We keep building straight axes from loose rails, screws and brackets for our assembly cells, and every one comes out different. I want one ready-made unit: a semi-enclosed ball screw linear module with a servo motor, 200 mm stroke, carrying 120 kg on the level at 500 mm/s. The load's centre of mass can be up to 100 mm above its mounting face. It should repeat within ±0.02 mm. Plan on 400 a year and aim for €1,200 in parts and machining, motor included, drive excluded. Other strokes will follow, so don't paint us into a corner.

It gets 820 mm of length with the motor, 240 mm of width over anything that sticks out, and 130 mm of height, cables aside. Keep it under 27 kg. Our machine beds take M8 bolts in two rows 160 apart, with pairs at 0, 200, 400 and 500 mm along. Our tooling plates use M8 in two rows 186 apart, at 45 and 80 mm each side of the middle, plus an 8 mm pin in the middle of each row. The cabinets already hold drives for a 750 W, 220 V motor: 80 mm frame, 2.39 N m rated and 7.16 peak, 3,000 rpm, 70 mm pilot, four screws on a 90 circle, shaft 19 x 35.

It works indoors and dry, behind a machine guard. Dropped screws and chips from above must stay off the works, but the sides can be open. People will lean on the top, say 300 N. Fitters must be able to grease it and shift the travel limits with the tooling still bolted on. A broken limit wire has to stop the axis. If the power dies at full speed and full load, it may hit its end stops but mustn't break anything.

The designer's answer:

**What 120 kg at 500 mm/s asks for**

The motor turns at 3,000 rpm, so 500 mm/s needs a screw lead of 10 mm: 3,000 / 60 × 10. A lead of 5 would need 6,000 rpm. A lead of 20 would use only half the motor's speed and halve the thrust.

At 85.3% efficiency the thrust is 2π × 2.39 × 0.853 / 0.010 = 1,281 N rated, and 3,837 N at peak torque. Rotor and screw, about 2.9 × 10⁻⁴ kg m², feel like 115 kg through this lead. With payload and carriage the axis moves as about 240 kg and carries ½ × 240 × 0.5² = 30 J. Peak thrust stops that in 30 / 3,837 = 7.8 mm.

There are two load cases along the axis: peak thrust in service, and 30 J into the end stops with no power. I size the stops' supports for 10 kN.

**Motor in line, tooling outside the cover**

A motor folded beside a 202 mm body makes it 282 wide, against 240 allowed. Folded above or below, it makes 195 high against 130. In line, the module is 740 long, inside the 820, so the motor goes in line.

A carriage that rises through a slot in the top needs a sealing strip and its rollers. The sides may stay open, so the carriage instead reaches out through side slots and turns up outside a fixed cover. Its two wings carry the tooling rows 186 apart and end 1.5 mm above the cover. That sets the width at 202 and needs no moving seal.

From the motor's end the length adds up as 13 to the motor face, 110 of bearing housing, 30 of bumper, 15 of overrun and 72 to the carriage's middle: 240 in all. Bays 28 deep in both carriage ends take in the bumpers and save 56 mm of body.

**Two rails and four blocks against tipping**

At peak thrust the payload is pushed at 3,837 / 240 = 16 m/s². Its 1.9 kN acts 157 mm above the screw and makes 301 N m. Two size 20 rails, 120 apart, carry two blocks each, also 120 apart. Each block sees 301 / 0.12 / 2 = 1.26 kN, plus 0.29 kN of weight. A 10 kN stop slows the payload with 5.0 kN and pushes 37 mm above the screw: (5.0 × 157 − 10 × 37) / 240 + 0.29 = 2.0 kN a block. The guides are rated at 17.8 kN.

The left rail and blocks locate the carriage. The right blocks have 0.2 mm of play at their carriage shoulder until they are tightened, so the two sides don't fight.

**Holding the screw without play**

Repeatability depends on play more than on lead accuracy. A rolled C7 screw, 25 mm across, with a preloaded nut therefore serves the cost aim better than a ground one. Two 7204 angular contact bearings, back to back, take thrust both ways at the motor end; a single deep-groove bearing would leave axial play. A steel cap clamps their outer rings, and a lock nut clamps the inner ones between two collars.

At the far end a 6004 slides in its seat. A 20 K rise lengthens 450 mm of screw by about 0.1 mm, which must not load the bearings.

The bearing housing is also the motor mount. Motor pilot, bearing seat and shoulder are cut in one set-up, so the double-disc coupling has little offset to absorb. It is rated at 12 N m against 7.16.

**Ending the stroke, with and without power**

A limit trips 2 mm past each end of the stroke, and the bumpers stand 15 past it. Of the 13 mm between, 1 goes in 2 ms of delay and 8 in braking, so 4 remain.

Without power, two TPU bumpers at each end take the 30 J. As plain springs at a modulus of 20 to 40 MPa they give 8 to 11 mm of the 15 available and pass on 5.5 to 8 kN. Bulging will stiffen them and the modulus is an estimate, hence the 10 kN.

That force acts 79 mm above the far support's foot. With a foot 54 long and screw rows 36 apart, the worst M8 pulls 790,000 × 45 / (2 × (45² + 9²)) = 8.4 kN. Rotor and screw bring 115/240 of the stop, 4.8 kN, through the nut and thrust bearings.

**Extrusions for what grows with the stroke**

Base, cover and carriage are 6063-T6 extrusions. At 400 a year the base alone uses 242 m of profile. Milling that shape from plate would waste most of the metal. Another stroke needs other cut lengths, holes, rails and screw, but no new die up to about 350 mm; beyond that the cover needs one. Hollows, T-slots and sensor slots come with the die; seats, holes, bays and pockets are machined.

End plates, both screw supports and the nut housing are milled from 6061-T6, which needs no tooling. Cap and collars are turned from C45, flag and sensor bracket laser-cut from DC01 sheet. The bumpers are moulded: 1,600 a year carry a simple mould.

**Sensors and grease reached from the side**

Two Hall sensors slide in round slots in the base walls, each tripped by a magnet under a wing. A set screw holds each one, so it can be shifted with everything mounted. They conduct until the magnet arrives, so a broken wire reads as a limit. A slot sensor outside the right wall finds home.

The three sensor leads lie in the round slots, cross the motor end plate in open channels and end in M8 plugs under the motor. The motor's two leads leave upward from its plugs. No cable moves.

The block nipples aim at the open side slots. The nut's nipple lies sunk in the left wing and feeds the nut through drillings in its housing.

**Building it from the open far end**

Rails, motor end plate and blocks go on first, then the bearing housing with its bearings, then the carriage with the nut housing. The screw passes in from the far end. The nut's flange screws are tightened from there with a long driver before the far support closes the way. Coupling and motor enter through the end plate's window; a hatch in the housing reaches the clamp screws. The cover goes on last, held by four M4 from the ends.

**Check against the brief**

- Stroke 200 mm, 120 kg on the level, centred 100 mm up: met; a block takes at most 1.55 kN in service and 2.0 kN in a stop, against 17.8 kN.
- 500 mm/s: not shown. It takes exactly rated motor speed, with no margin, and ball circle times speed is 25.8 × 3,000 = 77,400, where many rolled screws stop at 70,000. The nut's maker must confirm 3,000 rpm, or the nut must change.
- ±0.02 mm: to be tested. A 20 K rise would shift the carriage by 0.09 mm at the far end, so the screw's real warming must be worked out; too much calls for a linear scale.
- Length 740, height 115: met. Width 218 over the home sensor: met.
- Mass: about 23 kg by estimate against 27, met; to be weighed.
- Bed, tooling and motor patterns: met; the bed bolts are reached with the cover off.
- Chips and dropped screws from above: met for rails and screw. The gutters beyond the cover's edges stay open and need cleaning. The home sensor's fork opens upward outside the cover and needs a hood, which isn't in the model yet.
- Other strokes: met with the same dies up to about 350 mm. At 400 mm the cover would sag 2 mm under 300 N and touch the carriage, so it needs a stiffer section there.
- 300 N on the cover: with about 23,000 mm⁴ of section, 300 × 604³ / (48 × 69,000 × 23,000) = 0.9 mm of sag against a 2 mm gap. To be tested.
- Greasing and limit setting with tooling on: met, if the tooling doesn't hang down over the sides.
- Broken limit wire: met.
- Power loss at full speed: to be tested, with the bumper material the main unknown. The M8s' preload and base threads must still be worked out for 8.4 kN.
- €1,200: not costed; quotes for 400 a year must settle it before release. The rolled screw, the extrusions and the missing strip seal serve it.

The trade-offs: there is no holding brake and a ball screw runs back, so the axis is for level use only. The open slots rely on the machine's guard. Changing the screw or nut means taking off the far support. The motor leads need free height above their plugs.

design.py (build123d, millimetres) builds the pieces and their assembly, and ends with product, the parts list, where each made piece names the folder of its shop programs. Its other words: bodies: what moves as one, the first standing still; joins: how the copies of a body hold; joints: a tree, each at 0 in the pose drawn; couples: gears, screws, belts and cables; cables: drawn only; order: each copy with the way it comes from, and how far; show: about six seconds of the product at work; stands: false if it is held, hung or bolted down; mounted: what a wall, door or bench holds; carries: the load of its use; yearly: how many are made in a year; spec: the ratings, loads, sizes and flows of such a product; drives: what moves each axis; tools: tool points with their payload; unit: two parts of one bought reducer or screw; tolerances: datums, sizes and fits that matter, by piece. Part 1 of 2:

FILE: design.py
"""Semi-enclosed ball screw linear module: 202 wide, 200 stroke, 25 x 10 screw, inline 750 W servo.

x runs across the body, y along it from the outer face of the motor end plate, z up from the underside.
"""

import math

from build123d import *


# ---- Main sizes
WIDTH = 202
STROKE = 200
LENGTH = STROKE + 420
HEIGHT = 115  # to the top of the wings
PLATE = 8  # end plates
AXIS_Z = 58  # screw and motor
HOME_Y = 240  # middle of the carriage at the motor end of its stroke
LIMIT_TRIP, OVERRUN = 2, 15  # from each end of the stroke to where its limit trips, and to the bumpers
SIDE = WIDTH / 2
LEAD_IN = 0.5  # chamfer of seats, pilots and dowel holes

# ---- Screws and holes
PITCH = {2: 0.4, 2.5: 0.45, 3: 0.5, 4: 0.7, 5: 0.8, 6: 1, 8: 1.25}
TAP_DRILL = {3: 2.5, 4: 3.3, 5: 4.2, 6: 5, 8: 6.8}
CLEARANCE = {2: 2.4, 3: 3.4, 4: 4.5, 5: 5.5, 6: 6.6, 8: 9}
COUNTERBORE = {4: 8, 5: 9.5, 6: 11, 8: 15}
CAP_HEAD = {3: (5.5, 2.5), 4: (7, 3), 5: (8.5, 4), 6: (10, 5), 8: (13, 6)}  # ISO 4762: head, key
BUTTON_HEAD = {3: (5.7, 1.65, 2), 4: (7.6, 2.2, 2.5)}  # ISO 7380: head, height, key
PAN_HEAD = {2: (4, 1.6), 3: (5.6, 2.4)}  # ISO 7045: head, height
SUNK_HEAD = {3: (6.72, 2)}  # ISO 10642: head, key
DRILL_POINT = 140
DOWEL_D, DOWEL_L = 6, 16  # ISO 2338, half in each piece
DOWEL_DEEP = DOWEL_L / 2 + 0.5
DOWEL_SLOT = (DOWEL_D + 1, DOWEL_D + 0.03)  # each screw support takes its right dowel in a slot that points at the left one
LOCATING_D = 8  # H7 holes for the user's dowels, in wings and base

# ---- Base extrusion
BASE_ENDS = (PLATE, LENGTH - PLATE)
WALL_Z = 68
WALL_STEPS = [(96.5, WALL_Z), (93.7, 66.7), (93.7, 62), (92.7, 61.7), (90, 57), (88.5, 56.5)]  # inside of the wall, from its crest down
GUTTER_Z = 14  # milled seat of the mounting screws
FLOOR_Z = 16  # two milled strips that carry the screw supports
STRIP_X = 21
WEB_Z = 15  # the floor between the strips
PLINTH_X = (49, 73)
RAIL_Z = 34
SHOULDER = 3.5  # the rails' datum edge
SKIN = 4  # round the hollows
DUCT_X, DUCT_Z, DUCT_TOE = (52, 68), 22, (47, 12)  # hollow under each rail
SLOT_Z = (17.5, 48)  # T-slots for slot 5 nuts
SLOT_MOUTH, SLOT_LIP, SLOT_WIDE, SLOT_DEEP = 5.2, 1.8, 9, 6.3
C_SLOT_X, C_SLOT_Z = SIDE - 3.3, (27, 59)  # the lower right one holds the home sensor's lead, the upper two the limit sensors and theirs
C_SLOT_D, C_SLOT_MOUTH = 4.2, 2.8  # the 4 mm round slot of cylinder sensors
MOUNT_HOLES = [(s * 80, y) for s in (-1, 1) for y in (62, 262, 462, LENGTH - 58)]  # for M8
WASHER_ROOM = 17  # down the plinth at each of them, for an ISO 7089 washer
BASE_LOCATING, BASE_LOCATING_DEEP = [(-40, 162), (-40, 512)], 10
END_SCREWS = [(s * 94, z) for s in (-1, 1) for z in (8, 37.5)]  # M5
END_THREAD = 15

# ---- Profile rails, size 20, with standard blocks
RAIL_X, RAIL_L, RAIL_W, RAIL_H, RAIL_WAIST = 60, 580, 20, 17.5, 14.6
RAIL_PITCH, RAIL_COUNT, RAIL_HOLE, RAIL_SINK = 60, 10, 6, 8.5
BLOCK_Y = 60  # each side of the carriage's middle
BLOCK_W, BLOCK_H, BLOCK_GAP, BLOCK_STEEL, BLOCK_L = 44, 30, 4.6, 50.5, 77.5
BLOCK_HOLES = [(i * 16, j * 18) for i in (-1, 1) for j in (-1, 1)]
BLOCK_THREAD, BLOCK_NIPPLE_Z = 6, 24
NIPPLE_RISE = 35  # degrees; the blocks' nipples aim at the side slots, so they are greased with the cover on
BLOCK_RETURNS, BLOCK_RETURN_D = [(i * 17, z) for i in (-1, 1) for z in (9.5, 17)], 5.5
RAIL_HOLES_Y = [(k - (RAIL_COUNT - 1) / 2) * RAIL_PITCH for k in range(RAIL_COUNT)]
RAIL_SCREWS = [(s * RAIL_X, LENGTH / 2 + y) for s in (-1, 1) for y in RAIL_HOLES_Y]
BLOCKS = [(s * RAIL_X, j * BLOCK_Y) for j in (-1, 1) for s in (-1, 1)]

# ---- Carriage extrusion
CARRIAGE_L = 200
WING_W, WING_Z = 16, WALL_Z + 2
WING_X = SIDE - WING_W / 2
WING_HOLES = [(s * WING_X, y) for s in (-1, 1) for y in (-80, -45, 45, 80)]  # M8
FIXTURE_HOLES = [(x, y) for x, y in WING_HOLES if abs(y) > CARRIAGE_L / 4]  # the outer four go through, for the fixture's M5 screws
WING_LOCATING = [(-WING_X, 0), (WING_X, 0)]
WING_THREAD, WING_LOCATING_DEEP = 16, 12
SEAT_Z = RAIL_Z + BLOCK_H
DATUM_X, DATUM_DROP = RAIL_X - BLOCK_W / 2, 5  # the left blocks' datum edge
DATUM_PLAY = 0.2  # the right blocks float until they are tightened
DECK_Z, DECK_X = 86, 62
HUMP_Z, HUMP_X = 107, 45
TUNNEL_X = 34
BAY_L, BAY_R = 28, 6.5  # the tunnel's roof is cut back at both ends, to let the bumpers and their supports in
BLOCK_SCREWS = [(x + u, y + v) for x, y in BLOCKS for u, v in BLOCK_HOLES]  # M5
BLOCK_SCREW_Z = SEAT_Z + 15

# ---- Cover extrusion
COVER_X, COVER_Z, COVER_WALL = 83, HEIGHT - 1.5, 2.5
BAND_X, GROOVE_W, GROOVE_DEEP, GROOVE_FLANK = 42.8, 2, 1.2, 0.7  # a groove edges the flat band on each side
ROOF_Z = COVER_Z - 3.5
EAVE_Z, EAVE_R = 108, 4.5
SKIRT_Z = DECK_Z + 2
LEDGE_X, LEDGE_Z = 62, 106  # the flats that lie on the end plates
PORTS = [(-70, 100), (70, 100)]  # M4
PORT_D, PORT_NECK, PORT_THREAD = 8.4, 3.5, 15
PORT_OPEN = 60  # degrees

# ---- End plates
PLATE_SHOULDER_Z, PLATE_CORNER_R, PLATE_COVE_R = 72, 5, 3
PLATE_PLAY = 0.3  # inside the cover
WINDOW, WINDOW_R = 81, 4  # round the motor's flange
RATING_PLATE, RATING_T, RATING_R = (73, 40), 0.5, 2  # on the far end

# ---- The sensor leads' ways over the motor end plate, to their plugs under the motor
SENSOR_LEAD_D, LEAD_BEND = 3, 10
NOTCH_X, NOTCH_W = 90, 5  # in line with a C-slot and open to the edge: a limit sensor slides through
CHANNEL_DEEP = 3.5  # as wide as a lead, which is pressed in and gripped
LEAD_WAYS = [[(s * NOTCH_X, z), (s * turn, z), (s * turn, low), (s * end, low)]  # near limit, far limit, home
             for s, z, turn, low, end in ((-1, C_SLOT_Z[1], 58, 12, 14), (1, C_SLOT_Z[1], 58, 12, 14), (1, C_SLOT_Z[0], 72, 5, 28))]
LEAD_PLUG_D, LEAD_PLUG_L, LEAD_PLUG_Y = 10, 36, -30  # M8, IEC 61076-2-104

# ---- Servo motor, 80 frame; lengths run back from its flange face
MOTOR_Y = 13  # the flange and its screw heads lie under the cover
MOTOR_W, MOTOR_FLANGE = 80, 8
PILOT_D, PILOT_L, MOTOR_PCD, SHAFT_D, SHAFT_L = 70, 3, 90, 19, 35  # 80 frame mounting face
RELIEF_X, RELIEF_R, MOTOR_EDGE_R = 26, 7.2, 4  # corner grooves for the driver
FRAME_FROM, FRAME_TO, BRACKET_TO, ENCODER_FROM, ENCODER_TO, MOTOR_L = 15, 102.5, 106.5, 107.3, 129.5, 132.2
DOME_D = (66, 46)
TIE_BOLT, COVER_SCREW = (-21.5, 35.5), (21.5, 35.5)  # each four times round the axis
POWER_FROM, POWER_TO, POWER_W, POWER_H = 72.5, 104.3, 35.6, 12  # power plug
POWER_BEVEL, POWER_SLOPE = (3, 5), (7.7, 6.5)
POWER_SCREW, POWER_LEAD = (14.5, 85), 63
SIGNAL_W, SIGNAL_H, SIGNAL_KNEES = 23, 8, (120.7, 123.5)  # encoder plug
SIGNAL_SCREW, SIGNAL_LEAD = (8, 114), 112.5
SLEEVE_D, SLEEVE_Z = 6.8, 53  # where both leads turn upward and leave for the cabinet
POWER_NOSE, SIGNAL_NOSE, NOSE_DEEP = (14, 8, 90), (8, 6, SIGNAL_LEAD), 2  # the plugs' keyed noses: width, length, place
PLUG_SCREW_Z, PLUG_THREAD = 46, 5.2
STATOR_D, STATOR_BORE, STATOR_FROM, STATOR_TO, WINDING_HEAD = 74, 44, 29, 85, 10
BOARD_AT, WIRE_D, WIRE_HOLE_D = 122, 3, 5  # encoder board, and the wires to the plugs
MOTOR_HOLES = [(i * MOTOR_PCD / 8**0.5, j * MOTOR_PCD / 8**0.5) for i in (-1, 1) for j in (-1, 1)]

# ---- Double disc coupling, bearing stack and ball screw, from the motor outward
COUPLING_D, COUPLING_L, COUPLING_BORE, HUB_L, DISC_GAP = 44, 48, 22, 15.5, 3  # takes 0.2 of offset; pilot and seat leave 0.06
HUB_GAP = COUPLING_L - 2 * HUB_L  # the motor's shaft reaches into it
CLAMP_X, CLAMP_Y, CLAMP_SEAT = 15, 4.5, 5
DRIVE_D, DRIVE_L = 17, 18
JOURNAL_D, LOCK_THREAD_L = 20, 15  # h5 under the clamped pair, k5 at the far end
LOCK_NUT_D, LOCK_NUT_L = 32, 10
COLLAR_D, COLLAR_L, COLLAR_BORE, COLLAR_EDGE = 28, 8, 20.1, 0.3
THRUST_BEARING = (47, 14)  # 7204: outside, width
FAR_BEARING = (42, 12)  # 6004
SCREW_Y = MOTOR_Y + SHAFT_L + DISC_GAP
COUPLING_Y = SCREW_Y - HUB_GAP / 2
LOCK_NUT_Y = SCREW_Y + DRIVE_L + 1
BEARINGS_Y = LOCK_NUT_Y + LOCK_NUT_L + COLLAR_L
BEARINGS_END = BEARINGS_Y + 2 * THRUST_BEARING[1]
SHOULDER_Y = BEARINGS_END + COLLAR_L
SCREW_D, LEAD, THREAD_L, FAR_JOURNAL_L = 25, 10, 442, 16
TRACK_R, BALL_CIRCLE = 2.45, 25.8
SCREW_KEY = (8, 10)  # hexagon socket in the far end: holds the screw while the lock nut is tightened
CLIP_GROOVE, CLIP_T = (19, 1.3), 1.2  # DIN 471 20 x 1.2
FAR_BEARING_Y = SHOULDER_Y + THREAD_L
NUT_D, NUT_L, NUT_FLANGE_D, NUT_FLANGE_T, NUT_FLATS, NUT_PCD = 40, 85, 62, 12, 48, 51
NUT_HOLES = [(NUT_PCD / 2 * math.cos(math.radians(a)), NUT_PCD / 2 * math.sin(math.radians(a))) for a in (0, 45, 135, 180, 225, 315)]

# ---- Bumpers
BUMPER_D, BUMPER_L, BUMPER_FOOT, BUMPER_CUP = 24, 30, 3.3, 8.4  # 90 Shore A; they can give 15 before any metal meets
BUMPER_SLEEVE = (6, 4.3, 3)  # outside, bore, length: the screw tightens on it, and squeezes the foot by 0.3
BUMPERS = [(-16, 37), (16, 37)]  # from the screw's axis; they meet the carriage at the back of its bays
BUMPER_THREAD = 11
STOP_REACH = CARRIAGE_L / 2 - BAY_L + OVERRUN + BUMPER_L  # from the carriage's middle, at an end of its stroke, to the support

# ---- Bearing housing with motor mount, about its motor face
SUPPORT_W, SUPPORT_TOP, SUPPORT_FOOT = 96, BUMPERS[0][1] + BUMPER_D / 2, FLOOR_Z - AXIS_Z
SUPPORT_SCREW_X = 40
HOUSING_L = HOME_Y - STOP_REACH - MOTOR_Y
SNOUT_W, SNOUT_L, SNOUT_R = 64, 18, 10.5  # its narrow end, which the carriage's bay passes over
CHAMBER_D, PILOT_DEEP, LIP_D = 68, PILOT_L + 1, 39
CAP_D, CAP_T, CAP_SPIGOT, CAP_SPIGOT_D, CAP_PCD = 67, 8, 2.5, 46.9, 58
CAP_GAP = 0.5  # under the cap's flange, so that its screws clamp the rings even if the pair is 0.24 narrow
CAP_HOLES = [(i * CAP_PCD / 8**0.5, j * CAP_PCD / 8**0.5) for i in (-1, 1) for j in (-1, 1)]  # M5
CAP_SINK = 5.5
CHAMBER_L = BEARINGS_Y - CAP_SPIGOT + CAP_GAP - MOTOR_Y
HATCH_W, HATCH_Y, HATCH_R, HATCH_Z = 44, (6, 69), 7, 24  # over the clamp screws and the lock nut
HOUSING_SCREWS = [(s * SUPPORT_SCREW_X, y) for s in (-1, 1) for y in (26, 80)]  # M8
HOUSING_DOWELS = [(s * SUPPORT_SCREW_X, 53) for s in (-1, 1)]
HOUSING_SINK = 14
MOTOR_THREAD = 14

# ---- Far support, about its inner face
FAR_Y = HOME_Y + STROKE + STOP_REACH
FAR_L, FAR_FOOT_H = 54, 12  # the guide blocks pass over the feet and their screw heads
FAR_ROOT_W, FAR_TOWER_W, FAR_ROOT_R = 50, 58, 6.5
FAR_SCREWS = [(s * SUPPORT_SCREW_X, FAR_L / 2 + j * 18) for s in (-1, 1) for j in (-1, 1)]  # M8
FAR_DOWELS = [(s * SUPPORT_SCREW_X, FAR_L / 2) for s in (-1, 1)]

# ---- Nut housing, about its middle
NUT_HOUSING_W, NUT_HOUSING_L, NUT_HOUSING_H = 66, 70, 50
NUT_SEAT_D = NUT_D + 0.4  # the nut finds the screw's line before its flange is tightened
TUNNEL_Z = AXIS_Z + NUT_HOUSING_H / 2
NUT_HOUSING_SCREWS = [(i * 26, j * 22) for i in (-1, 1) for j in (-1, 1)]  # M6
NUT_HOUSING_DOWELS = [(-26, 0), (26, 0)]
DOWEL_POSITION = 0.02  # tolerance zone of their holes, so that both go in
NUT_HOUSING_SCREW_Z = TUNNEL_Z + 10
NUT_HOUSING_THREAD, NUT_THREAD = 12, 15

# ---- Grease way from the left wing's side through the nut housing into the nut's flange
GREASE_Y, GREASE_Z = 11, 77  # the nipple's line, from the carriage's middle and above the underside
GREASE_ANGLE = 202.5  # between two bolt holes, and below the tapped holes in the nut housing's top
GREASE_PORT = (NUT_PCD / 2 * math.cos(math.radians(GREASE_ANGLE)), NUT_PCD / 2 * math.sin(math.radians(GREASE_ANGLE)))  # the nut is ordered with it
GREASE_D, GREASE_THREAD = 3, 7
GREASE_DROP_D, GREASE_DROP = 3.5, NUT_HOUSING_H / 2 - GREASE_PORT[1]  # the drilling from the top
GREASE_RUN = NUT_HOUSING_L / 2 - GREASE_Y + GREASE_D / 2  # the drilling from the flange face
SEAL_BORE, SEAL_CORD, SEAL_DEEP = 4, 1.5, 1.15  # O-rings on the mouths of both, squeezed by 23%
SEAL_D = SEAL_BORE + 2 * SEAL_CORD
EXTENSION_L, EXTENSION_FLATS, EXTENSION_HOLE_D = 55, 8, 10.5
NIPPLE_THREAD = 5.5
NICHE_W, NICHE_DEEP, NICHE_TOP, NICHE_R = 20, 14, GREASE_Z + 9, 4.5  # the nipple lies sunk in the wing, with room for the gun's coupler

# ---- Home sensor and its flag
SENSOR_W, SENSOR_T, SENSOR_H, SENSOR_GAP, SENSOR_THROAT = 13.4, 6, 22, 5, 9
SENSOR_EARS, SENSOR_EAR_T, SENSOR_EAR_H, SENSOR_HOLES_Y = 26, 3, 8, (-9.5, 9.5)
SENSOR_NOSE, SENSOR_GRIP, SENSOR_BARB = (4, 4, 9), (6, 5, 10), 0.4  # its plug, inside and outside the heel
BRACKET_L, BRACKET_H, BRACKET_T, BRACKET_HOLES_Y = 48, 14, 3, (-18.5, 18.5)  # under the flag
FLAG_T, FLAG_BEND_R, FLAG_CORNER_R, FLAG_THREAD = 1.5, 1.5, 2, 6.5
FLAG_L, FLAG_FOOT_L, FLAG_REACH = 50, 60, 10
FLAG_TIP_Z, FLAG_WEB_Z, FLAG_FOOT_Z = 60, 74, (78, 92)
FLAG_HOLES = [(-20, 86), (20, 86)]  # M3
SENSOR_REACH = SENSOR_EAR_H / 2 + SENSOR_GRIP[0]  # from a sensor's screws to where its lead leaves the plug

# ---- Limit sensors, which slide in the upper C-slots, and their magnets under the wings
LIMIT_D, LIMIT_L, LIMIT_NOSE, LIMIT_SCREW_Y = 4, 22, 8, 5.5  # nose and set screw lie ahead of the sensing point
LIMIT_FIN, LIMIT_BELLY = (2.6, 2.8), 1.6
LIMIT_X = C_SLOT_X + (C_SLOT_D - LIMIT_D) / 2  # the set screw presses it against the slot's lips
MAGNET_W, MAGNET_L, MAGNET_T, MAGNET_Y = 10, 40, 4, -45  # long enough to keep its limit tripped to the end of the bumpers' give
MAGNET_HOLES_Y, MAGNET_THREAD = (-10, 10), 7
MAGNET_POCKET, MAGNET_SEAT_Z = (MAGNET_W + 1, MAGNET_L + 10), WING_Z + MAGNET_T + 0.5
MAGNETS = [(-WING_X, MAGNET_Y), (WING_X, MAGNET_Y)]
MAGNET_SCREWS = [(x, y + v) for x, y in MAGNETS for v in MAGNET_HOLES_Y]  # M3
LIMITS = [(-LIMIT_X, HOME_Y + MAGNET_Y - MAGNET_L / 2 - LIMIT_TRIP), (LIMIT_X, HOME_Y + STROKE + MAGNET_Y + MAGNET_L / 2 + LIMIT_TRIP)]

BASE_M8 = [(x, MOTOR_Y + y) for x, y in HOUSING_SCREWS] + [(x, FAR_Y + y) for x, y in FAR_SCREWS]
BASE_DOWELS = [(x, MOTOR_Y + y) for x, y in HOUSING_DOWELS] + [(x, FAR_Y + y) for x, y in FAR_DOWELS]

LOW = (Align.CENTER, Align.CENTER, Align.MIN)
HIGH = (Align.CENTER, Align.CENTER, Align.MAX)


# ---------------------------------------------------------------- Places on faces, outlines and holes

def on_top(spots, z):
    return [Location((x, y, z)) for x, y in spots]


def on_bottom(spots, z):
    return [Location((x, y, z), (180, 0, 0)) for x, y in spots]


def on_front(spots, y, z=0):
    """On a face that looks toward the motor; spots are x and z."""
    return [Location((u, y, z + v), (90, 0, 0)) for u, v in spots]


def on_back(spots, y, z=0):
    return [Location((u, y, z + v), (-90, 0, 0)) for u, v in spots]


def on_side(spots, x, y=0):
    """On a face that looks toward +x; spots are y and z."""
    return [Location((x, y + u, v), (0, 90, 0)) for u, v in spots]


def on_left(spots, x, y=0):
    return [Location((x, y + u, v), (0, -90, 0)) for u, v in spots]


def across(y):
    """The section plane at y; an extrusion from it runs toward the motor."""
    return Plane.XZ.offset(-y)


def both_sides(right):
    """Corners (x, z, radius) of a symmetric outline, from those of its right half."""
    return right + [(-x, z, r) for x, z, r in reversed(right)]


def quartered(x, z):
    return [(x, z), (-z, x), (-x, -z), (z, -x)]


def outline(corners):
    """A face through corners (x, y, radius), given anticlockwise."""
    with BuildSketch() as face:
        Polygon(*[c[:2] for c in corners], align=None)
        for radius in {c[2] for c in corners} - {0}:
            spots = [Vector(x, y) for x, y, r in corners if r == radius]
            fillet([v for v in face.vertices() if any((Vector(v) - s).length < 1e-6 for s in spots)], radius)
    return face.sketch


def turned(profile, axis=Axis.Z):
    """A round body from its half section: radius, and place along z or y."""
    with BuildPart() as body:
        with BuildSketch(Plane.XZ if axis == Axis.Z else Plane.XY):
            Polygon(*profile, align=None)
        revolve(axis=axis)
    return body.part


def drill_point(d):
    return d / 2 / math.tan(math.radians(DRILL_POINT / 2))


def drill_depth(thread, depth):
    return depth + 3 * PITCH[thread]


def tapped(thread, depth):
    """The room of a blind tapped hole, with the drilled end under its thread."""
    core, deep = TAP_DRILL[thread], drill_depth(thread, depth)
    return turned([(0, 0), (0, -deep - drill_point(core)), (core / 2, -deep), (core / 2, -depth), (thread / 2, -depth), (thread / 2, 0)])


def reamed(d, depth):
    """The room of a blind H7 hole with its lead-in."""
    core, deep = d - 0.2, depth + 1
    return turned([(0, 0), (0, -deep - drill_point(core)), (core / 2, -deep), (core / 2, -depth), (d / 2, -depth), (d / 2, -LEAD_IN), (d / 2 + LEAD_IN, 0)])


def dowel_slot(depth):
    """The room of a slot along x, with its lead-in."""
    with BuildPart() as slot:
        with BuildSketch():
            SlotOverall(*DOWEL_SLOT)
        extrude(amount=-depth)
        with BuildSketch():
            SlotOverall(*[size + 2 * LEAD_IN for size in DOWEL_SLOT])
        extrude(amount=-LEAD_IN, taper=45)
    return slot.part


def sealed_drilling(d, depth):
    """The room of a grease drilling, with the recess for the O-ring at its mouth."""
    r, seal = d / 2, SEAL_D / 2
    return turned([(0, 0), (0, -depth - drill_point(d)), (r, -depth), (r, -SEAL_DEEP), (seal, -SEAL_DEEP), (seal, 0)])


def counterbored(thread, sink, depth):
    head, hole = COUNTERBORE[thread] / 2, CLEARANCE[thread] / 2
    return turned([(0, 0), (0, -depth), (hole, -depth), (hole, -sink), (head, -sink), (head, 0)])


# ---------------------------------------------------------------- Extrusions

def t_slot(z):
    mouth, wide, lip, floor = SLOT_MOUTH / 2, SLOT_WIDE / 2, SIDE - SLOT_LIP, SIDE - SLOT_DEEP
    lower = [(SIDE, -mouth), (lip, -mouth), (lip, -wide), (floor + 1.5, -wide), (floor, 1.5 - wide)]
    return [(x, z + v, 0.4) for x, v in lower] + [(x, z - v, 0.4) for x, v in reversed(lower)]


def base_section(stock=0):
    """stock: what the extrusion carries on the underside, the rail seats, the gutters and the strips."""
    edge, datum = 0.4 if stock else 0, RAIL_X + RAIL_W / 2 - stock
    right = [(SIDE, -stock, edge), *t_slot(SLOT_Z[0]), *t_slot(SLOT_Z[1]), (SIDE, WALL_Z, 0.8),
             *[(x, z, 0.4) for x, z in WALL_STEPS], (WALL_STEPS[-1][0], GUTTER_Z + stock, edge), (PLINTH_X[1], GUTTER_Z + stock, edge),
             (PLINTH_X[1], RAIL_Z + SHOULDER, 0.4), (datum, RAIL_Z + SHOULDER, edge), (datum, RAIL_Z + stock, edge),
             (PLINTH_X[0], RAIL_Z + stock, edge), (PLINTH_X[0], FLOOR_Z + stock, edge), (STRIP_X + 1 + stock, FLOOR_Z + stock, edge), (STRIP_X, WEB_Z, 0.4)]
    duct = [(DUCT_TOE[0], SKIN, 1), (DUCT_X[1], SKIN, 2), (DUCT_X[1], DUCT_Z, 2), (DUCT_X[0], DUCT_Z, 2), (DUCT_X[0], DUCT_TOE[1], 1), (*DUCT_TOE, 1)]
    with BuildSketch() as section:
        add(outline(both_sides(right)))
        add(outline(duct), mode=Mode.SUBTRACT)
        add(outline(both_sides(duct)[len(duct):]), mode=Mode.SUBTRACT)
        with Locations(*[(s * (STRIP_X + SKIN / 2) / 2, WEB_Z / 2) for s in (-1, 1)]):
            RectangleRounded(STRIP_X - SKIN / 2, WEB_Z - 2 * SKIN, 2, mode=Mode.SUBTRACT)
        with Locations(*[Location((s * C_SLOT_X, z), 180 * (s < 0)) for s in (-1, 1) for z in C_SLOT_Z]):
            Circle(C_SLOT_D / 2, mode=Mode.SUBTRACT)
            Rectangle(2 * C_SLOT_D, C_SLOT_MOUTH, align=(Align.MIN, Align.CENTER), mode=Mode.SUBTRACT)
        fillet([v for v in section.vertices() if abs(v.X) > C_SLOT_X and any(math.isclose(abs(v.Y - z), C_SLOT_MOUTH / 2) for z in C_SLOT_Z)], 0.4)
    return section.sketch


def make_base():
    near, far = BASE_ENDS
    with BuildPart() as base:
        with BuildSketch(across(far)):
            add(base_section())
        extrude(amount=far - near)
        with Locations(*on_top(RAIL_SCREWS, RAIL_Z)):
            Cylinder(5 / 2, RAIL_Z - DUCT_Z, align=HIGH, mode=Mode.SUBTRACT)
        for d, spots in ((CLEARANCE[8], MOUNT_HOLES), (8, BASE_M8)):
            with Locations(*on_top(spots, 0)):
                Cylinder(d / 2, FLOOR_Z, align=LOW, mode=Mode.SUBTRACT)
        with Locations(*on_top(BASE_DOWELS, FLOOR_Z)):
            add(reamed(DOWEL_D, DOWEL_L / 2), mode=Mode.SUBTRACT)
        with Locations(*on_bottom(BASE_LOCATING, 0)):
            add(reamed(LOCATING_D, BASE_LOCATING_DEEP), mode=Mode.SUBTRACT)
        with BuildSketch(Plane.XY.offset(GUTTER_Z)):
            with Locations(*MOUNT_HOLES):
                Circle(WASHER_ROOM / 2)
            Rectangle(2 * PLINTH_X[1] + 2, 2 * LENGTH, mode=Mode.INTERSECT)
        extrude(amount=RAIL_Z + SHOULDER - GUTTER_Z, mode=Mode.SUBTRACT)
        with Locations(*on_front(END_SCREWS, near), *on_back(END_SCREWS, far)):
            add(tapped(5, END_THREAD), mode=Mode.SUBTRACT)
    return base.part


def carriage_section(stock=0):
    """stock: what the extrusion carries on the wing tops, the block seats and the tunnel's roof."""
    edge, wing, seat = 0.4 if stock else 0, SIDE - WING_W, SEAT_Z - stock
    right = [(TUNNEL_X, TUNNEL_Z - stock, edge), (TUNNEL_X, SEAT_Z - DATUM_DROP, 0.8), (DATUM_X + stock, SEAT_Z - DATUM_DROP, edge), (DATUM_X + stock, seat, edge),
             (wing, seat, edge), (wing, WING_Z, 1.5), (SIDE, WING_Z, 0.8), (SIDE, HEIGHT + stock, edge), (wing, HEIGHT + stock, edge),
             (wing, DECK_Z, 3), (DECK_X, DECK_Z, 5), (HUMP_X, HUMP_Z, 2)]
    return outline(both_sides(right))


def make_carriage():
    with BuildPart() as carriage:
        with BuildSketch(across(CARRIAGE_L / 2)):
            add(carriage_section())
        extrude(amount=CARRIAGE_L)
        with Locations((DATUM_X, 0, SEAT_Z)):
            Box(2 * DATUM_PLAY, CARRIAGE_L, DATUM_DROP, align=HIGH, mode=Mode.SUBTRACT)
        chamfer(carriage.edges().group_by(Axis.Z)[-1], LEAD_IN)
        with Locations(*on_top(WING_HOLES, HEIGHT)):
            add(tapped(8, WING_THREAD), mode=Mode.SUBTRACT)
        with Locations(*on_top(FIXTURE_HOLES, HEIGHT)):
            Hole(CLEARANCE[5] / 2)
        with Locations(*on_top(WING_LOCATING, HEIGHT)):
            add(reamed(LOCATING_D, WING_LOCATING_DEEP), mode=Mode.SUBTRACT)
        with Locations(*on_top(BLOCK_SCREWS, HUMP_Z)):
            add(counterbored(5, HUMP_Z - BLOCK_SCREW_Z, HUMP_Z - SEAT_Z), mode=Mode.SUBTRACT)
        with Locations(*on_top(NUT_HOUSING_SCREWS, HUMP_Z)):
            add(counterbored(6, HUMP_Z - NUT_HOUSING_SCREW_Z, HUMP_Z - TUNNEL_Z), mode=Mode.SUBTRACT)
        with Locations(*on_bottom(NUT_HOUSING_DOWELS, TUNNEL_Z)):
            add(reamed(DOWEL_D, DOWEL_DEEP), mode=Mode.SUBTRACT)
        with BuildSketch(Plane.XY.offset(TUNNEL_Z)):
            with Locations((0, -CARRIAGE_L / 2), (0, CARRIAGE_L / 2)):
                RectangleRounded(2 * TUNNEL_X, 2 * BAY_L, BAY_R)
        extrude(amount=HUMP_Z - TUNNEL_Z, mode=Mode.SUBTRACT)
        with BuildSketch(Plane.XY.offset(NICHE_TOP)):
            with Locations((-SIDE, GREASE_Y)):
                RectangleRounded(2 * NICHE_DEEP, NICHE_W, NICHE_R)
        extrude(amount=WING_Z - NICHE_TOP, mode=Mode.SUBTRACT)
        with Locations(*on_left([(GREASE_Y, GREASE_Z)], -SIDE)):
            Cylinder(EXTENSION_HOLE_D / 2, SIDE - TUNNEL_X, align=HIGH, mode=Mode.SUBTRACT)
        with BuildSketch(Plane.XY.offset(MAGNET_SEAT_Z)):
            with Locations(*MAGNETS):
                RectangleRounded(*MAGNET_POCKET, NICHE_R)
        extrude(amount=WING_Z - MAGNET_SEAT_Z, mode=Mode.SUBTRACT)
        with Locations(*on_bottom(MAGNET_SCREWS, MAGNET_SEAT_Z)):
            add(tapped(3, MAGNET_THREAD), mode=Mode.SUBTRACT)
        with Locations(*on_side(FLAG_HOLES, SIDE)):
            add(tapped(3, FLAG_THREAD), mode=Mode.SUBTRACT)
    return carriage.part


def cover_section():
    inside, tip = COVER_X - COVER_WALL, 1
    shoulder, floor = BAND_X + GROOVE_W, COVER_Z - GROOVE_DEEP
    right = [(BAND_X - 4, COVER_Z - COVER_WALL, 5), (BAND_X, ROOF_Z, 5), (shoulder + 2, ROOF_Z, 5), (LEDGE_X, LEDGE_Z, 5), (inside, LEDGE_Z, EAVE_R - COVER_WALL), (inside, SKIRT_Z, tip),
             (COVER_X, SKIRT_Z, tip), (COVER_X, EAVE_Z, EAVE_R),
             (shoulder, COVER_Z - 0.2, 0), (shoulder - GROOVE_FLANK, floor, 0), (BAND_X + GROOVE_FLANK, floor, 0), (BAND_X, COVER_Z, 0)]
    return outline(both_sides(right))


def port_section():
    """The two open screw ports that hang under the cover's ledges."""
    flare = PORT_D * math.tan(math.radians(PORT_OPEN / 2))
    with BuildSketch() as ports:
        with Locations(*PORTS):
            Circle(PORT_D / 2)
            Rectangle(PORT_NECK, LEDGE_Z - PORTS[0][1], align=(Align.CENTER, Align.MIN))
            Circle(TAP_DRILL[4] / 2, mode=Mode.SUBTRACT)
            Polygon((0, 0), (-flare, -PORT_D), (flare, -PORT_D), align=None, mode=Mode.SUBTRACT)
        fillet([v for v in ports.vertices() if PORT_D / 2 - 0.01 < min(math.dist(p, (v.X, v.Y)) for p in PORTS) < PORT_D / 2 + 0.01], 0.6)
    return ports.sketch


def make_cover():
    near, far = BASE_ENDS
    with BuildPart() as cover:
        with BuildSketch(across(LENGTH)):
            add(cover_section())
        extrude(amount=LENGTH)
        with BuildSketch(across(far)):  # the ports are milled back to fit between the end plates
            add(port_section())
        extrude(amount=far - near)
        with Locations(*on_front(PORTS, near), *on_back(PORTS, far)):
            Cylinder(4 / 2, PORT_THREAD, align=HIGH, mode=Mode.SUBTRACT)
    return cover.part


# ---------------------------------------------------------------- Milled pieces

def plate_corners():
    inside, roof = COVER_X - COVER_WALL - PLATE_PLAY, COVER_Z - COVER_WALL - PLATE_PLAY
    return both_sides([(SIDE, 0, 0.5), (SIDE, PLATE_SHOULDER_Z, PLATE_CORNER_R), (COVER_X, PLATE_SHOULDER_Z, PLATE_COVE_R), (COVER_X, SKIRT_Z - 3.5, 2),
                       (inside, SKIRT_Z - 0.5, 3), (inside, LEDGE_Z, 2.5), (LEDGE_X - 1, LEDGE_Z, 8),
                       (BAND_X + GROOVE_W + 2, ROOF_Z - PLATE_PLAY, 5), (BAND_X, ROOF_Z - PLATE_PLAY, 8), (BAND_X - 4, roof, 5)])


def end_plate():
    """Outer face on y = 0, inner face toward +y."""
    with BuildPart() as plate:
        with BuildSketch(across(PLATE)):
            add(outline(plate_corners()))
        extrude(amount=PLATE)
        for thread, spots in ((5, END_SCREWS), (4, PORTS)):
            with Locations(*on_front(spots, 0)):
                add(counterbored(thread, thread + 0.2, PLATE), mode=Mode.SUBTRACT)
    return plate.part


def make_far_end_plate():
    return end_plate()


def make_motor_end_plate():
    with BuildPart() as plate:
        add(end_plate())
        with BuildSketch(across(PLATE)):
            with Locations((0, AXIS_Z)):
                RectangleRounded(WINDOW, WINDOW, WINDOW_R)
        extrude(amount=PLATE, mode=Mode.SUBTRACT)
        with BuildSketch(across(PLATE)):
            with Locations(*[(math.copysign(SIDE, x), z) for (x, z), *_ in LEAD_WAYS]):
                SlotCenterToCenter(2 * (SIDE - NOTCH_X), NOTCH_W)
        extrude(amount=PLATE, mode=Mode.SUBTRACT)
        for way in LEAD_WAYS:
            with BuildSketch(across(CHANNEL_DEEP)):
                with BuildLine():
                    FilletPolyline(*way, radius=LEAD_BEND)
                    offset(amount=SENSOR_LEAD_D / 2)
                make_face()
            extrude(amount=CHANNEL_DEEP, dir=(0, -1, 0), mode=Mode.SUBTRACT)
    return plate.part


def housing_corners(front=0):
    """Its plan; front: where the motor face lies."""
    step = HOUSING_L - SNOUT_L
    return both_sides([(SUPPORT_W / 2, front, 0), (SUPPORT_W / 2, step, 1), (SNOUT_W / 2, step, SNOUT_R), (SNOUT_W / 2, HOUSING_L, 1)])


def make_bearing_housing():
    pilot, chamber, seat, lip = PILOT_D / 2, CHAMBER_D / 2, THRUST_BEARING[0] / 2, LIP_D / 2
    shoulder = BEARINGS_END - MOTOR_Y
    with BuildPart() as housing:
        with BuildSketch(Plane.XY.offset(SUPPORT_FOOT)):
            add(outline(housing_corners()))
        extrude(amount=SUPPORT_TOP - SUPPORT_FOOT)
        add(turned([(0, 0), (pilot + LEAD_IN, 0), (pilot, LEAD_IN), (pilot, PILOT_DEEP), (chamber, PILOT_DEEP), (chamber, CHAMBER_L),
                    (seat + LEAD_IN, CHAMBER_L), (seat, CHAMBER_L + LEAD_IN), (seat, shoulder), (lip, shoulder),
                    (lip, HOUSING_L - LEAD_IN), (lip + LEAD_IN, HOUSING_L), (0, HOUSING_L)], Axis.Y), mode=Mode.SUBTRACT)
        with BuildSketch(Plane.XY.offset(SUPPORT_TOP)):
            with Locations((0, sum(HATCH_Y) / 2)):
                RectangleRounded(HATCH_W, HATCH_Y[1] - HATCH_Y[0], HATCH_R)
        extrude(amount=HATCH_Z - SUPPORT_TOP, mode=Mode.SUBTRACT)
        with BuildSketch(Plane.XY.offset(SUPPORT_TOP)):  # seats of the screw heads, open to the sides
            with Locations(*[(math.copysign(SUPPORT_W / 2, x), y) for x, y in HOUSING_SCREWS]):
                SlotCenterToCenter(SUPPORT_W - 2 * SUPPORT_SCREW_X, COUNTERBORE[8])
        extrude(amount=-HOUSING_SINK, mode=Mode.SUBTRACT)
        with Locations(*on_top(HOUSING_SCREWS, SUPPORT_TOP)):
            Hole(CLEARANCE[8] / 2)
        left, right = on_bottom(HOUSING_DOWELS, SUPPORT_FOOT)
        with Locations(left):
            add(reamed(DOWEL_D, DOWEL_DEEP), mode=Mode.SUBTRACT)
        with Locations(right):
            add(dowel_slot(DOWEL_DEEP), mode=Mode.SUBTRACT)
        with Locations(*on_front(MOTOR_HOLES, 0)):
            add(tapped(5, MOTOR_THREAD), mode=Mode.SUBTRACT)
        with Locations(*on_back(CAP_HOLES, HOUSING_L)):
            add(counterbored(5, CAP_SINK, HOUSING_L - CHAMBER_L), mode=Mode.SUBTRACT)
        with Locations(*on_back(BUMPERS, HOUSING_L)):
            add(tapped(4, BUMPER_THREAD), mode=Mode.SUBTRACT)
    return housing.part


def far_support_corners():
    foot = SUPPORT_FOOT + FAR_FOOT_H
    return both_sides([(SUPPORT_W / 2, SUPPORT_FOOT, 0), (SUPPORT_W / 2, foot, 1), (FAR_ROOT_W / 2, foot, FAR_ROOT_R), (FAR_TOWER_W / 2, SUPPORT_TOP, 6)])


def through_seat(d, near, far):
    """The room of a through bore along y, with a lead-in at each end."""
    r = d / 2
    return turned([(0, near), (r + LEAD_IN, near), (r, near + LEAD_IN), (r, far - LEAD_IN), (r + LEAD_IN, far), (0, far)], Axis.Y)


def make_far_support():
    with BuildPart() as support:
        with BuildSketch(across(FAR_L)):
            add(outline(far_support_corners()))
        extrude(amount=FAR_L)
        add(through_seat(FAR_BEARING[0], 0, FAR_L), mode=Mode.SUBTRACT)  # H7: the outer ring slides as the screw warms
        with Locations(*on_top(FAR_SCREWS, SUPPORT_FOOT)):
            Hole(CLEARANCE[8] / 2)
        left, right = on_top(FAR_DOWELS, SUPPORT_FOOT + FAR_FOOT_H)  # the dowels are driven in from above
        with Locations(left):
            CounterSinkHole(DOWEL_D / 2, DOWEL_D / 2 + LEAD_IN, FAR_FOOT_H, counter_sink_angle=90)
        with Locations(right):
            add(dowel_slot(FAR_FOOT_H), mode=Mode.SUBTRACT)
        with Locations(*on_front(BUMPERS, 0)):
            add(tapped(4, BUMPER_THREAD), mode=Mode.SUBTRACT)
    return support.part


def nut_housing_corners():
    return both_sides([(NUT_HOUSING_W / 2, -NUT_HOUSING_H / 2, 2), (NUT_HOUSING_W / 2, NUT_HOUSING_H / 2, 2)])


def make_nut_housing():
    end, top = NUT_HOUSING_L / 2, NUT_HOUSING_H / 2
    with BuildPart() as housing:
        with BuildSketch(across(end)):
            add(outline(nut_housing_corners()))
        extrude(amount=NUT_HOUSING_L)
        add(through_seat(NUT_SEAT_D, -end, end), mode=Mode.SUBTRACT)
        with Locations(*on_back(NUT_HOLES, end)):
            add(tapped(6, NUT_THREAD), mode=Mode.SUBTRACT)
        with Locations(*on_top(NUT_HOUSING_SCREWS, top)):
            add(tapped(6, NUT_HOUSING_THREAD), mode=Mode.SUBTRACT)
        with Locations(*on_top(NUT_HOUSING_DOWELS, top)):
            add(reamed(DOWEL_D, DOWEL_L / 2), mode=Mode.SUBTRACT)
        with Locations(*on_left([(GREASE_Y, GREASE_Z - AXIS_Z)], -NUT_HOUSING_W / 2)):
            add(tapped(6, GREASE_THREAD), mode=Mode.SUBTRACT)
        with Locations((GREASE_PORT[0], GREASE_Y, top)):  # the carriage shuts this one
            add(sealed_drilling(GREASE_DROP_D, GREASE_DROP), mode=Mode.SUBTRACT)
        with Locations(*on_back([GREASE_PORT], end)):
            add(sealed_drilling(GREASE_D, GREASE_RUN), mode=Mode.SUBTRACT)
    return housing.part


# ---------------------------------------------------------------- Turned, moulded and sheet pieces

def make_bearing_cap():
    """The flange lies below z = 0; the spigot above it presses on the outer rings."""
    with BuildPart() as cap:
        Cylinder(CAP_D / 2, CAP_T, align=HIGH)
        Cylinder(CAP_SPIGOT_D / 2, CAP_SPIGOT, align=LOW)
        Hole(LIP_D / 2)
        levels = cap.edges().filter_by(GeomType.CIRCLE).group_by(Axis.Z)
        chamfer([*levels[0], *levels[-1], levels[1].sort_by(SortBy.RADIUS)[-1]], LEAD_IN)
        with Locations(*CAP_HOLES):
            Hole(5 / 2)
    return cap.part


def make_spacer_collar():
    with BuildPart() as collar:
        Cylinder(COLLAR_D / 2, COLLAR_L, align=LOW)
        Hole(COLLAR_BORE / 2)
        chamfer(collar.edges().filter_by(GeomType.CIRCLE), COLLAR_EDGE)
    return collar.part


def make_bumper():
    draft = math.tan(math.radians(1))
    with BuildPart() as bumper:
        with BuildSketch(Plane.XZ) as section:
            Polygon((BUMPER_SLEEVE[0] / 2, 0), (BUMPER_D / 2, 0), (BUMPER_D / 2 - draft * BUMPER_L, BUMPER_L),
                    (BUMPER_CUP / 2 + draft * (BUMPER_L - BUMPER_FOOT), BUMPER_L), (BUMPER_CUP / 2, BUMPER_FOOT),
                    (BUMPER_SLEEVE[0] / 2 + draft * BUMPER_FOOT, BUMPER_FOOT), align=None)
            fillet(section.vertices().group_by(Axis.Y)[-1], 0.8)
        revolve(axis=Axis.Z)
    return bumper.part


def make_home_flag():
    """The foot lies against the wing at x = 0; the blade hangs into the sensor's fork."""
    t, inner, outer = FLAG_T, FLAG_BEND_R, FLAG_BEND_R + FLAG_T
    low, high = FLAG_FOOT_Z
    with BuildPart() as flag:
        with BuildSketch(across(FLAG_L / 2)):
            add(outline([(0, low, 0), (0, FLAG_WEB_Z, outer), (FLAG_REACH - t, FLAG_WEB_Z, inner), (FLAG_REACH - t, FLAG_TIP_Z, 0),
                         (FLAG_REACH, FLAG_TIP_Z, 0), (FLAG_REACH, FLAG_WEB_Z + t, outer), (t, FLAG_WEB_Z + t, inner), (t, low, 0)]))
        extrude(amount=FLAG_L)
        fillet(flag.edges().filter_by(Axis.X).group_by(Axis.Z)[0], FLAG_CORNER_R)
        with BuildSketch(Plane.YZ):
            with Locations((0, (low + high) / 2)):
                RectangleRounded(FLAG_FOOT_L, high - low, FLAG_CORNER_R)
            with Locations(*FLAG_HOLES):
                Circle(CLEARANCE[3] / 2, mode=Mode.SUBTRACT)
        extrude(amount=t)
    return flag.part


def make_rating_plate():
    with BuildPart() as plate:
        with BuildSketch():
            RectangleRounded(*RATING_PLATE, RATING_R)
        extrude(amount=RATING_T)
    return plate.part


def make_sensor_bracket():
    with BuildPart() as bracket:
        with BuildSketch():
            RectangleRounded(BRACKET_H, BRACKET_L, FLAG_CORNER_R)
            with Locations(*[(0, y) for y in BRACKET_HOLES_Y]):
                Circle(CLEARANCE[3] / 2, mode=Mode.SUBTRACT)
            with Locations(*[(0, y) for y in SENSOR_HOLES_Y]):
                Circle(3 / 2, mode=Mode.SUBTRACT)
        extrude(amount=BRACKET_T)
    return bracket.part


# ---------------------------------------------------------------- Bought: guides, screw, bearings, coupling

def rail_section(play=0):
    w, waist, h = RAIL_W / 2 + play, RAIL_WAIST / 2 + play, RAIL_H
    return outline(both_sides([(x, z, 0) for x, z in ((w, -play), (w, 0.45 * h), (waist, 0.58 * h), (waist, 0.68 * h), (w, 0.8 * h), (w, 0.95 * h + play), (w - 0.05 * h, h + play))]))


def make_guide_rail():
    with BuildPart() as rail:
        with BuildSketch(Plane.XZ):
            add(rail_section())
        extrude(amount=RAIL_L / 2, both=True)
        with Locations(*[(0, y, RAIL_H) for y in RAIL_HOLES_Y]):
            CounterBoreHole(RAIL_HOLE / 2, COUNTERBORE[5] / 2, RAIL_SINK)
    return rail.part


def block_section(inset):
    with BuildSketch() as section:
        with Locations((0, BLOCK_GAP)):
            Rectangle(BLOCK_W - inset, BLOCK_H - BLOCK_GAP - inset, align=(Align.CENTER, Align.MIN))
        chamfer(section.vertices().group_by(Axis.Y)[-1], 0.6 + inset)
        add(rail_section(0.1), mode=Mode.SUBTRACT)
    return section.sketch


def make_guide_block():
    with BuildPart() as block:
        with BuildSketch(Plane.XZ):
            add(block_section(0))
            with Locations(*BLOCK_RETURNS):
                Circle(BLOCK_RETURN_D / 2, mode=Mode.SUBTRACT)
        extrude(amount=BLOCK_STEEL / 2, both=True)
        with Locations(*on_top(BLOCK_HOLES, BLOCK_H)):
            Cylinder(5 / 2, BLOCK_THREAD, align=HIGH, mode=Mode.SUBTRACT)
    return block.part


def make_ball_return():
    """A block's two end caps and the tubes that carry its balls back; the grease port looks toward +y."""
    with BuildPart() as caps:
        with BuildSketch(Plane.XZ):
            with Locations(*BLOCK_RETURNS):
                Circle(BLOCK_RETURN_D / 2)
        extrude(amount=BLOCK_STEEL / 2, both=True)
        for way in (-1, 1):
            with BuildSketch(across(way * BLOCK_L / 2)):
                add(block_section(1))
            extrude(amount=way * (BLOCK_L - BLOCK_STEEL) / 2)
        with Locations(*on_back([(0, BLOCK_NIPPLE_Z)], BLOCK_L / 2)):
            Cylinder(6 / 2, 8, align=HIGH, mode=Mode.SUBTRACT)
    return caps.part


def make_ball_screw():
    """Along z, with the shoulder for the fixed bearings on z = 0."""
    end, thread = SCREW_Y - SHOULDER_Y, SCREW_Y + DRIVE_L - SHOULDER_Y
    relief, clip, tip = thread + LOCK_THREAD_L, THREAD_L + FAR_BEARING[1], THREAD_L + FAR_JOURNAL_L
    drive, journal, crest, groove = DRIVE_D / 2, JOURNAL_D / 2, SCREW_D / 2, CLIP_GROOVE[0] / 2
    with BuildPart() as turn:
        with BuildLine() as helix:
            Helix(LEAD, LEAD, BALL_CIRCLE / 2)
        with BuildSketch(Plane.XZ):
            with Locations((BALL_CIRCLE / 2, 0)):
                Circle(TRACK_R)
        sweep(path=helix.line, is_frenet=True)
    with BuildPart() as screw:
        add(turned([(0, end), (drive - LEAD_IN, end), (drive, end + LEAD_IN), (drive, thread), (journal - LEAD_IN, thread), (journal, thread + LEAD_IN),
                    (journal, relief), (journal - 0.7, relief), (journal - 0.7, relief + 1.5), (journal, relief + 2), (journal, 0),
                    (crest - LEAD_IN, 0), (crest, LEAD_IN), (crest, THREAD_L - LEAD_IN), (crest - LEAD_IN, THREAD_L), (journal, THREAD_L),
                    (journal, clip), (groove, clip), (groove, clip + CLIP_GROOVE[1]), (journal, clip + CLIP_GROOVE[1]),
                    (journal, tip - LEAD_IN), (journal - LEAD_IN, tip), (0, tip)]))
        with Locations((0, 0, tip)):
            add(hex_key(*SCREW_KEY), mode=Mode.SUBTRACT)
        with Locations(*[Location((0, 0, LEAD * (k + 0.6)), (0, 0, 90)) for k in range(THREAD_L // LEAD - 1)]):  # the rolled track stops short of both shoulders
            add(turn.part, mode=Mode.SUBTRACT)
    return screw.part


def make_ball_nut():
    """Along z; the flange seats on z = 0, with the grease port in that face; the body lies below."""
    with BuildPart() as nut:
        with BuildSketch():
            Circle(NUT_FLANGE_D / 2)
            Rectangle(NUT_FLANGE_D, NUT_FLATS, mode=Mode.INTERSECT)
            with Locations(*NUT_HOLES):
                Circle(CLEARANCE[6] / 2, mode=Mode.SUBTRACT)
        extrude(amount=NUT_FLANGE_T)
        Cylinder(NUT_D / 2 - 0.01, NUT_L - NUT_FLANGE_T, align=HIGH)  # g6
        chamfer(nut.edges().sort_by(Axis.Z)[0], 0.8)
        Hole(SCREW_D / 2 + 0.03)
        with Locations((0, 0, NUT_FLANGE_T), (0, 0, NUT_FLANGE_T - NUT_L)):  # the wipers lie a little below each end
            Cylinder(SCREW_D / 2 + 3.75, 2, mode=Mode.SUBTRACT)
        port = Vector(GREASE_PORT[0], -GREASE_PORT[1])
        with Locations(port):
            Cylinder(GREASE_D / 2, NUT_FLANGE_T / 2 + GREASE_D, align=LOW, mode=Mode.SUBTRACT)
        with Locations(Plane((0, 0, NUT_FLANGE_T / 2), z_dir=port)):
            Cylinder(GREASE_D / 2 - 0.25, NUT_PCD / 2, align=LOW, mode=Mode.SUBTRACT)
    return nut.part


def ring_split(outside):
    return JOURNAL_D / 2 + 0.16 * (outside - JOURNAL_D)


def inner_ring(outside, width):
    bore, split = JOURNAL_D / 2, ring_split(outside)
    return turned([(bore + 0.3, 0), (split, 0), (split, width), (bore + 0.3, width), (bore, width - 0.3), (bore, 0.3)])


def outer_ring(outside, width):
    """The two seals lie below the ring's faces."""
    lip, seal, r = ring_split(outside) + 0.05, outside / 2 - 0.16 * (outside - JOURNAL_D), outside / 2
    return turned([(lip, 0.6), (seal, 0.6), (seal, 0), (r - 0.3, 0), (r, 0.3), (r, width - 0.3), (r - 0.3, width), (seal, width), (seal, width - 0.6), (lip, width - 0.6)])

def make_lock_nut():
    """The set screw's hole looks toward -y."""
    with BuildPart() as nut:
        Cylinder(LOCK_NUT_D / 2, LOCK_NUT_L, align=LOW)
        Hole(JOURNAL_D / 2)
        chamfer(nut.edges().filter_by(GeomType.CIRCLE), LEAD_IN)
        with PolarLocations(LOCK_NUT_D / 2, 4, start_angle=45):  # for a hook spanner
            Box(4, 4, LOCK_NUT_L, align=LOW, mode=Mode.SUBTRACT)
        with Locations(*on_front([(0, LOCK_NUT_L / 2)], -LOCK_NUT_D / 2)):
            Cylinder(4 / 2, LOCK_NUT_D / 2, align=HIGH, mode=Mode.SUBTRACT)
    return nut.part


def make_circlip():
    inner, lug, back, gap = CLIP_GROOVE[0] / 2, 4, 2.6, 3.6
    ear = (gap + lug) / 2
    with BuildPart() as clip:
        with BuildSketch() as flat:
            with Locations((0, 0.2 * back)):
                Circle(inner + 0.8 * back)
            with Locations((-ear, -0.6 * inner), (ear, -0.6 * inner)):
                Rectangle(lug, inner + lug, align=(Align.CENTER, Align.MAX))
            Circle(inner + lug, mode=Mode.INTERSECT)
            Circle(inner, mode=Mode.SUBTRACT)
            Rectangle(gap, inner + 2 * lug, align=(Align.CENTER, Align.MAX), mode=Mode.SUBTRACT)
            fillet(flat.vertices(), 0.4)
            with Locations(*[(s * ear, -math.sqrt((inner + lug / 2) ** 2 - ear**2)) for s in (-1, 1)]):
                Circle(1, mode=Mode.SUBTRACT)
        extrude(amount=CLIP_T)
    return clip.part


def coupling_hub(bore, way):
    """About the coupling's middle, along y; way is -1 toward the motor. The clamp screw stands upright across the slit."""
    inner, outer, r = way * HUB_GAP / 2, way * (HUB_GAP / 2 + HUB_L), COUPLING_D / 2
    clamp = outer - way * CLAMP_Y
    with BuildPart() as hub:
        with Locations(Location((0, (inner + outer) / 2, 0), (90, 0, 0))):
            Cylinder(r, HUB_L)
            Hole(bore / 2)
        chamfer(hub.edges().filter_by(GeomType.CIRCLE), LEAD_IN)
        with Locations((r / 2, clamp, 0)):
            Box(r, 2 * CLAMP_Y + 1, 1.2, mode=Mode.SUBTRACT)
        with Locations((r / 2, clamp - way * (CLAMP_Y + 0.5), r / 2)):  # frees the jaw from the hub's flange
            Box(r, 1, r, mode=Mode.SUBTRACT)
        with Locations((CLAMP_X, clamp, r)):
            add(counterbored(4, r - CLAMP_SEAT, r), mode=Mode.SUBTRACT)
            Hole(4 / 2)
    return hub.part


def make_coupling_disc():
    """A leaf pack with its washers: two bolts tie it to a hub, two to the spacer."""
    with BuildPart() as disc:
        with BuildSketch(Plane.XZ):
            Circle(COUPLING_D / 2 - 1)
            Circle(COUPLING_BORE / 2, mode=Mode.SUBTRACT)
        extrude(amount=0.4, both=True)
        for way in (-1, 1):
            with BuildSketch(Plane.XZ):
                with PolarLocations(COUPLING_D / 2 - 5.5, 2, start_angle=way * 45):
                    Circle(3.5)
            extrude(amount=way * DISC_GAP / 2)
    return disc.part


def make_coupling_spacer():
    with BuildPart() as spacer:
        with Locations(Location((0, 0, 0), (90, 0, 0))):
            Cylinder(COUPLING_D / 2, HUB_GAP - 2 * DISC_GAP)
            Hole(COUPLING_BORE / 2)
        chamfer(spacer.edges().filter_by(GeomType.CIRCLE), LEAD_IN)
    return spacer.part


# ---------------------------------------------------------------- Bought: servo motor, about its flange face

def motor_section():
    half, groove = MOTOR_W / 2, RELIEF_X
    corner = [(half, groove, MOTOR_EDGE_R), (groove, groove, RELIEF_R), (groove, half, MOTOR_EDGE_R)]
    return outline([(*quartered(x, z)[k], r) for k in range(4) for x, z, r in corner])


def motor_slice(front, rear, seam=0.25):
    """A length of the motor's body, with its edges broken at the seams and holes for the tie bolts."""
    with BuildPart() as body:
        with BuildSketch(across(-front)):
            add(motor_section())
        extrude(amount=rear - front)
        chamfer(body.edges().group_by(Axis.Y)[0], seam)
        with Locations(*on_front(quartered(*TIE_BOLT), -rear)):
            Hole(4 / 2)
    return body.part


def motor_ring(outside, bore, front, rear):
    return turned([(bore / 2, -rear), (outside / 2, -rear), (outside / 2, -front), (bore / 2, -front)], Axis.Y)


def plug_nose(width, length, behind, play=0):
    """What a plug puts into the motor's top; one corner is cut off as its key."""
    with BuildPart() as nose:
        with BuildSketch(Plane.XY.offset(MOTOR_W / 2)) as plan:
            with Locations((0, -behind)):
                Rectangle(width + 2 * play, length + 2 * play)
            chamfer(plan.vertices().group_by(Axis.X)[-1].sort_by(Axis.Y)[-1], 1.5)
        extrude(amount=-NOSE_DEEP - play)
    return nose.part


def plug_screws(spot, z):
    return on_top([(s * spot[0], -spot[1]) for s in (-1, 1)], z)


def make_motor_flange():
    pilot = PILOT_D / 2 - 0.01  # h7
    with BuildPart() as flange:
        with BuildSketch(Plane.XZ):
            RectangleRounded(MOTOR_W, MOTOR_W, MOTOR_EDGE_R)
            with Locations(*MOTOR_HOLES):
                Circle(3, mode=Mode.SUBTRACT)
        extrude(amount=MOTOR_FLANGE)
        add(motor_slice(MOTOR_FLANGE, FRAME_FROM))
        add(turned([(0, 0), (pilot, 0), (pilot, PILOT_L - LEAD_IN), (pilot - LEAD_IN, PILOT_L), (0, PILOT_L)], Axis.Y))
        add(motor_ring(47, 0, FRAME_FROM - 14, FRAME_FROM), mode=Mode.SUBTRACT)
        add(motor_ring(21, 0, -PILOT_L, FRAME_FROM), mode=Mode.SUBTRACT)
    return flange.part


def make_motor_frame():
    with BuildPart() as frame:
        add(motor_slice(FRAME_FROM, FRAME_TO))
        add(motor_ring(STATOR_D, 0, FRAME_FROM, FRAME_TO), mode=Mode.SUBTRACT)
        add(plug_nose(*POWER_NOSE, 0.1), mode=Mode.SUBTRACT)
        with Locations((0, -POWER_NOSE[2], MOTOR_W / 2)):
            Hole(WIRE_HOLE_D / 2, MOTOR_W / 4)
        with Locations(*plug_screws(POWER_SCREW, MOTOR_W / 2)):
            Hole(3 / 2, PLUG_THREAD)
    return frame.part


def make_motor_stator():
    with BuildPart() as stator:
        add(motor_ring(STATOR_D - 6, STATOR_BORE + 4, STATOR_FROM - WINDING_HEAD, STATOR_TO + WINDING_HEAD))
        fillet(stator.edges().filter_by(GeomType.CIRCLE), 3)
        add(motor_ring(STATOR_D, STATOR_BORE, STATOR_FROM, STATOR_TO))
    return stator.part


def make_motor_rotor():
    shaft, magnets = SHAFT_D / 2, STATOR_BORE / 2 - 0.5
    return turned([(0, -119), (15, -119), (15, -118), (6, -118), (6, -BRACKET_TO - 1), (7.5, -BRACKET_TO - 1), (7.5, 9 - BRACKET_TO), (11, 9 - BRACKET_TO),
                   (11, -STATOR_TO), (magnets, -STATOR_TO), (magnets, -STATOR_FROM), (12, -STATOR_FROM), (12, -FRAME_FROM - 0.1), (10, -FRAME_FROM - 0.1),
                   (10, PILOT_L), (shaft, PILOT_L), (shaft, SHAFT_L - LEAD_IN), (shaft - LEAD_IN, SHAFT_L), (0, SHAFT_L)], Axis.Y)


def make_motor_rear_bracket():
    with BuildPart() as bracket:
        add(motor_slice(FRAME_TO, BRACKET_TO))
        add(motor_ring(42, 0, BRACKET_TO - 9, FRAME_TO))
        add(motor_ring(32, 0, BRACKET_TO - 9, BRACKET_TO), mode=Mode.SUBTRACT)
    return bracket.part


def make_encoder_cover():
    with BuildPart() as cover:
        with BuildSketch(across(-ENCODER_FROM)):
            add(motor_section())
        extrude(amount=ENCODER_TO - ENCODER_FROM)
        add(turned([(0, -MOTOR_L), (DOME_D[1] / 2, -MOTOR_L), (DOME_D[0] / 2, -ENCODER_TO), (0, -ENCODER_TO)], Axis.Y))
        with Locations((0, -MOTOR_L, 0)):  # the rib up the rear, under the encoder plug's end
            Box(SIGNAL_W, MOTOR_L - ENCODER_TO, MOTOR_W / 2, align=(Align.CENTER, Align.MIN, Align.MIN))
        add(motor_ring(STATOR_D + 2, 0, BRACKET_TO, ENCODER_FROM))  # the lip that seats on the rear bracket
        add(motor_ring(STATOR_D - 4, 0, BRACKET_TO, ENCODER_TO - 2), mode=Mode.SUBTRACT)
        add(plug_nose(*SIGNAL_NOSE, 0.1), mode=Mode.SUBTRACT)
        with Locations((0, -SIGNAL_LEAD, MOTOR_W / 2)):
            Hole(WIRE_HOLE_D / 2, MOTOR_W / 4)
        with Locations(*plug_screws(SIGNAL_SCREW, MOTOR_W / 2)):
            Hole(2 / 2, PLUG_THREAD)
        with Locations(*on_back(quartered(*TIE_BOLT), -ENCODER_FROM)):  # notches over the tie bolts' heads
            Box(9.2, 9.2, 4.5, align=HIGH, mode=Mode.SUBTRACT)
        with Locations(*on_front(quartered(*COVER_SCREW), -ENCODER_TO)):
            Hole(3 / 2, 16)
    return cover.part


def make_encoder_board():
    with BuildPart() as board:
        add(motor_ring(STATOR_D - 4, 0, BOARD_AT, BOARD_AT + 1.6))
        with Locations((0, 1 - BOARD_AT, 11), (0, 1 - BOARD_AT, -22)):  # read head and interface chip
            Box(10, 2, 8)
    return board.part
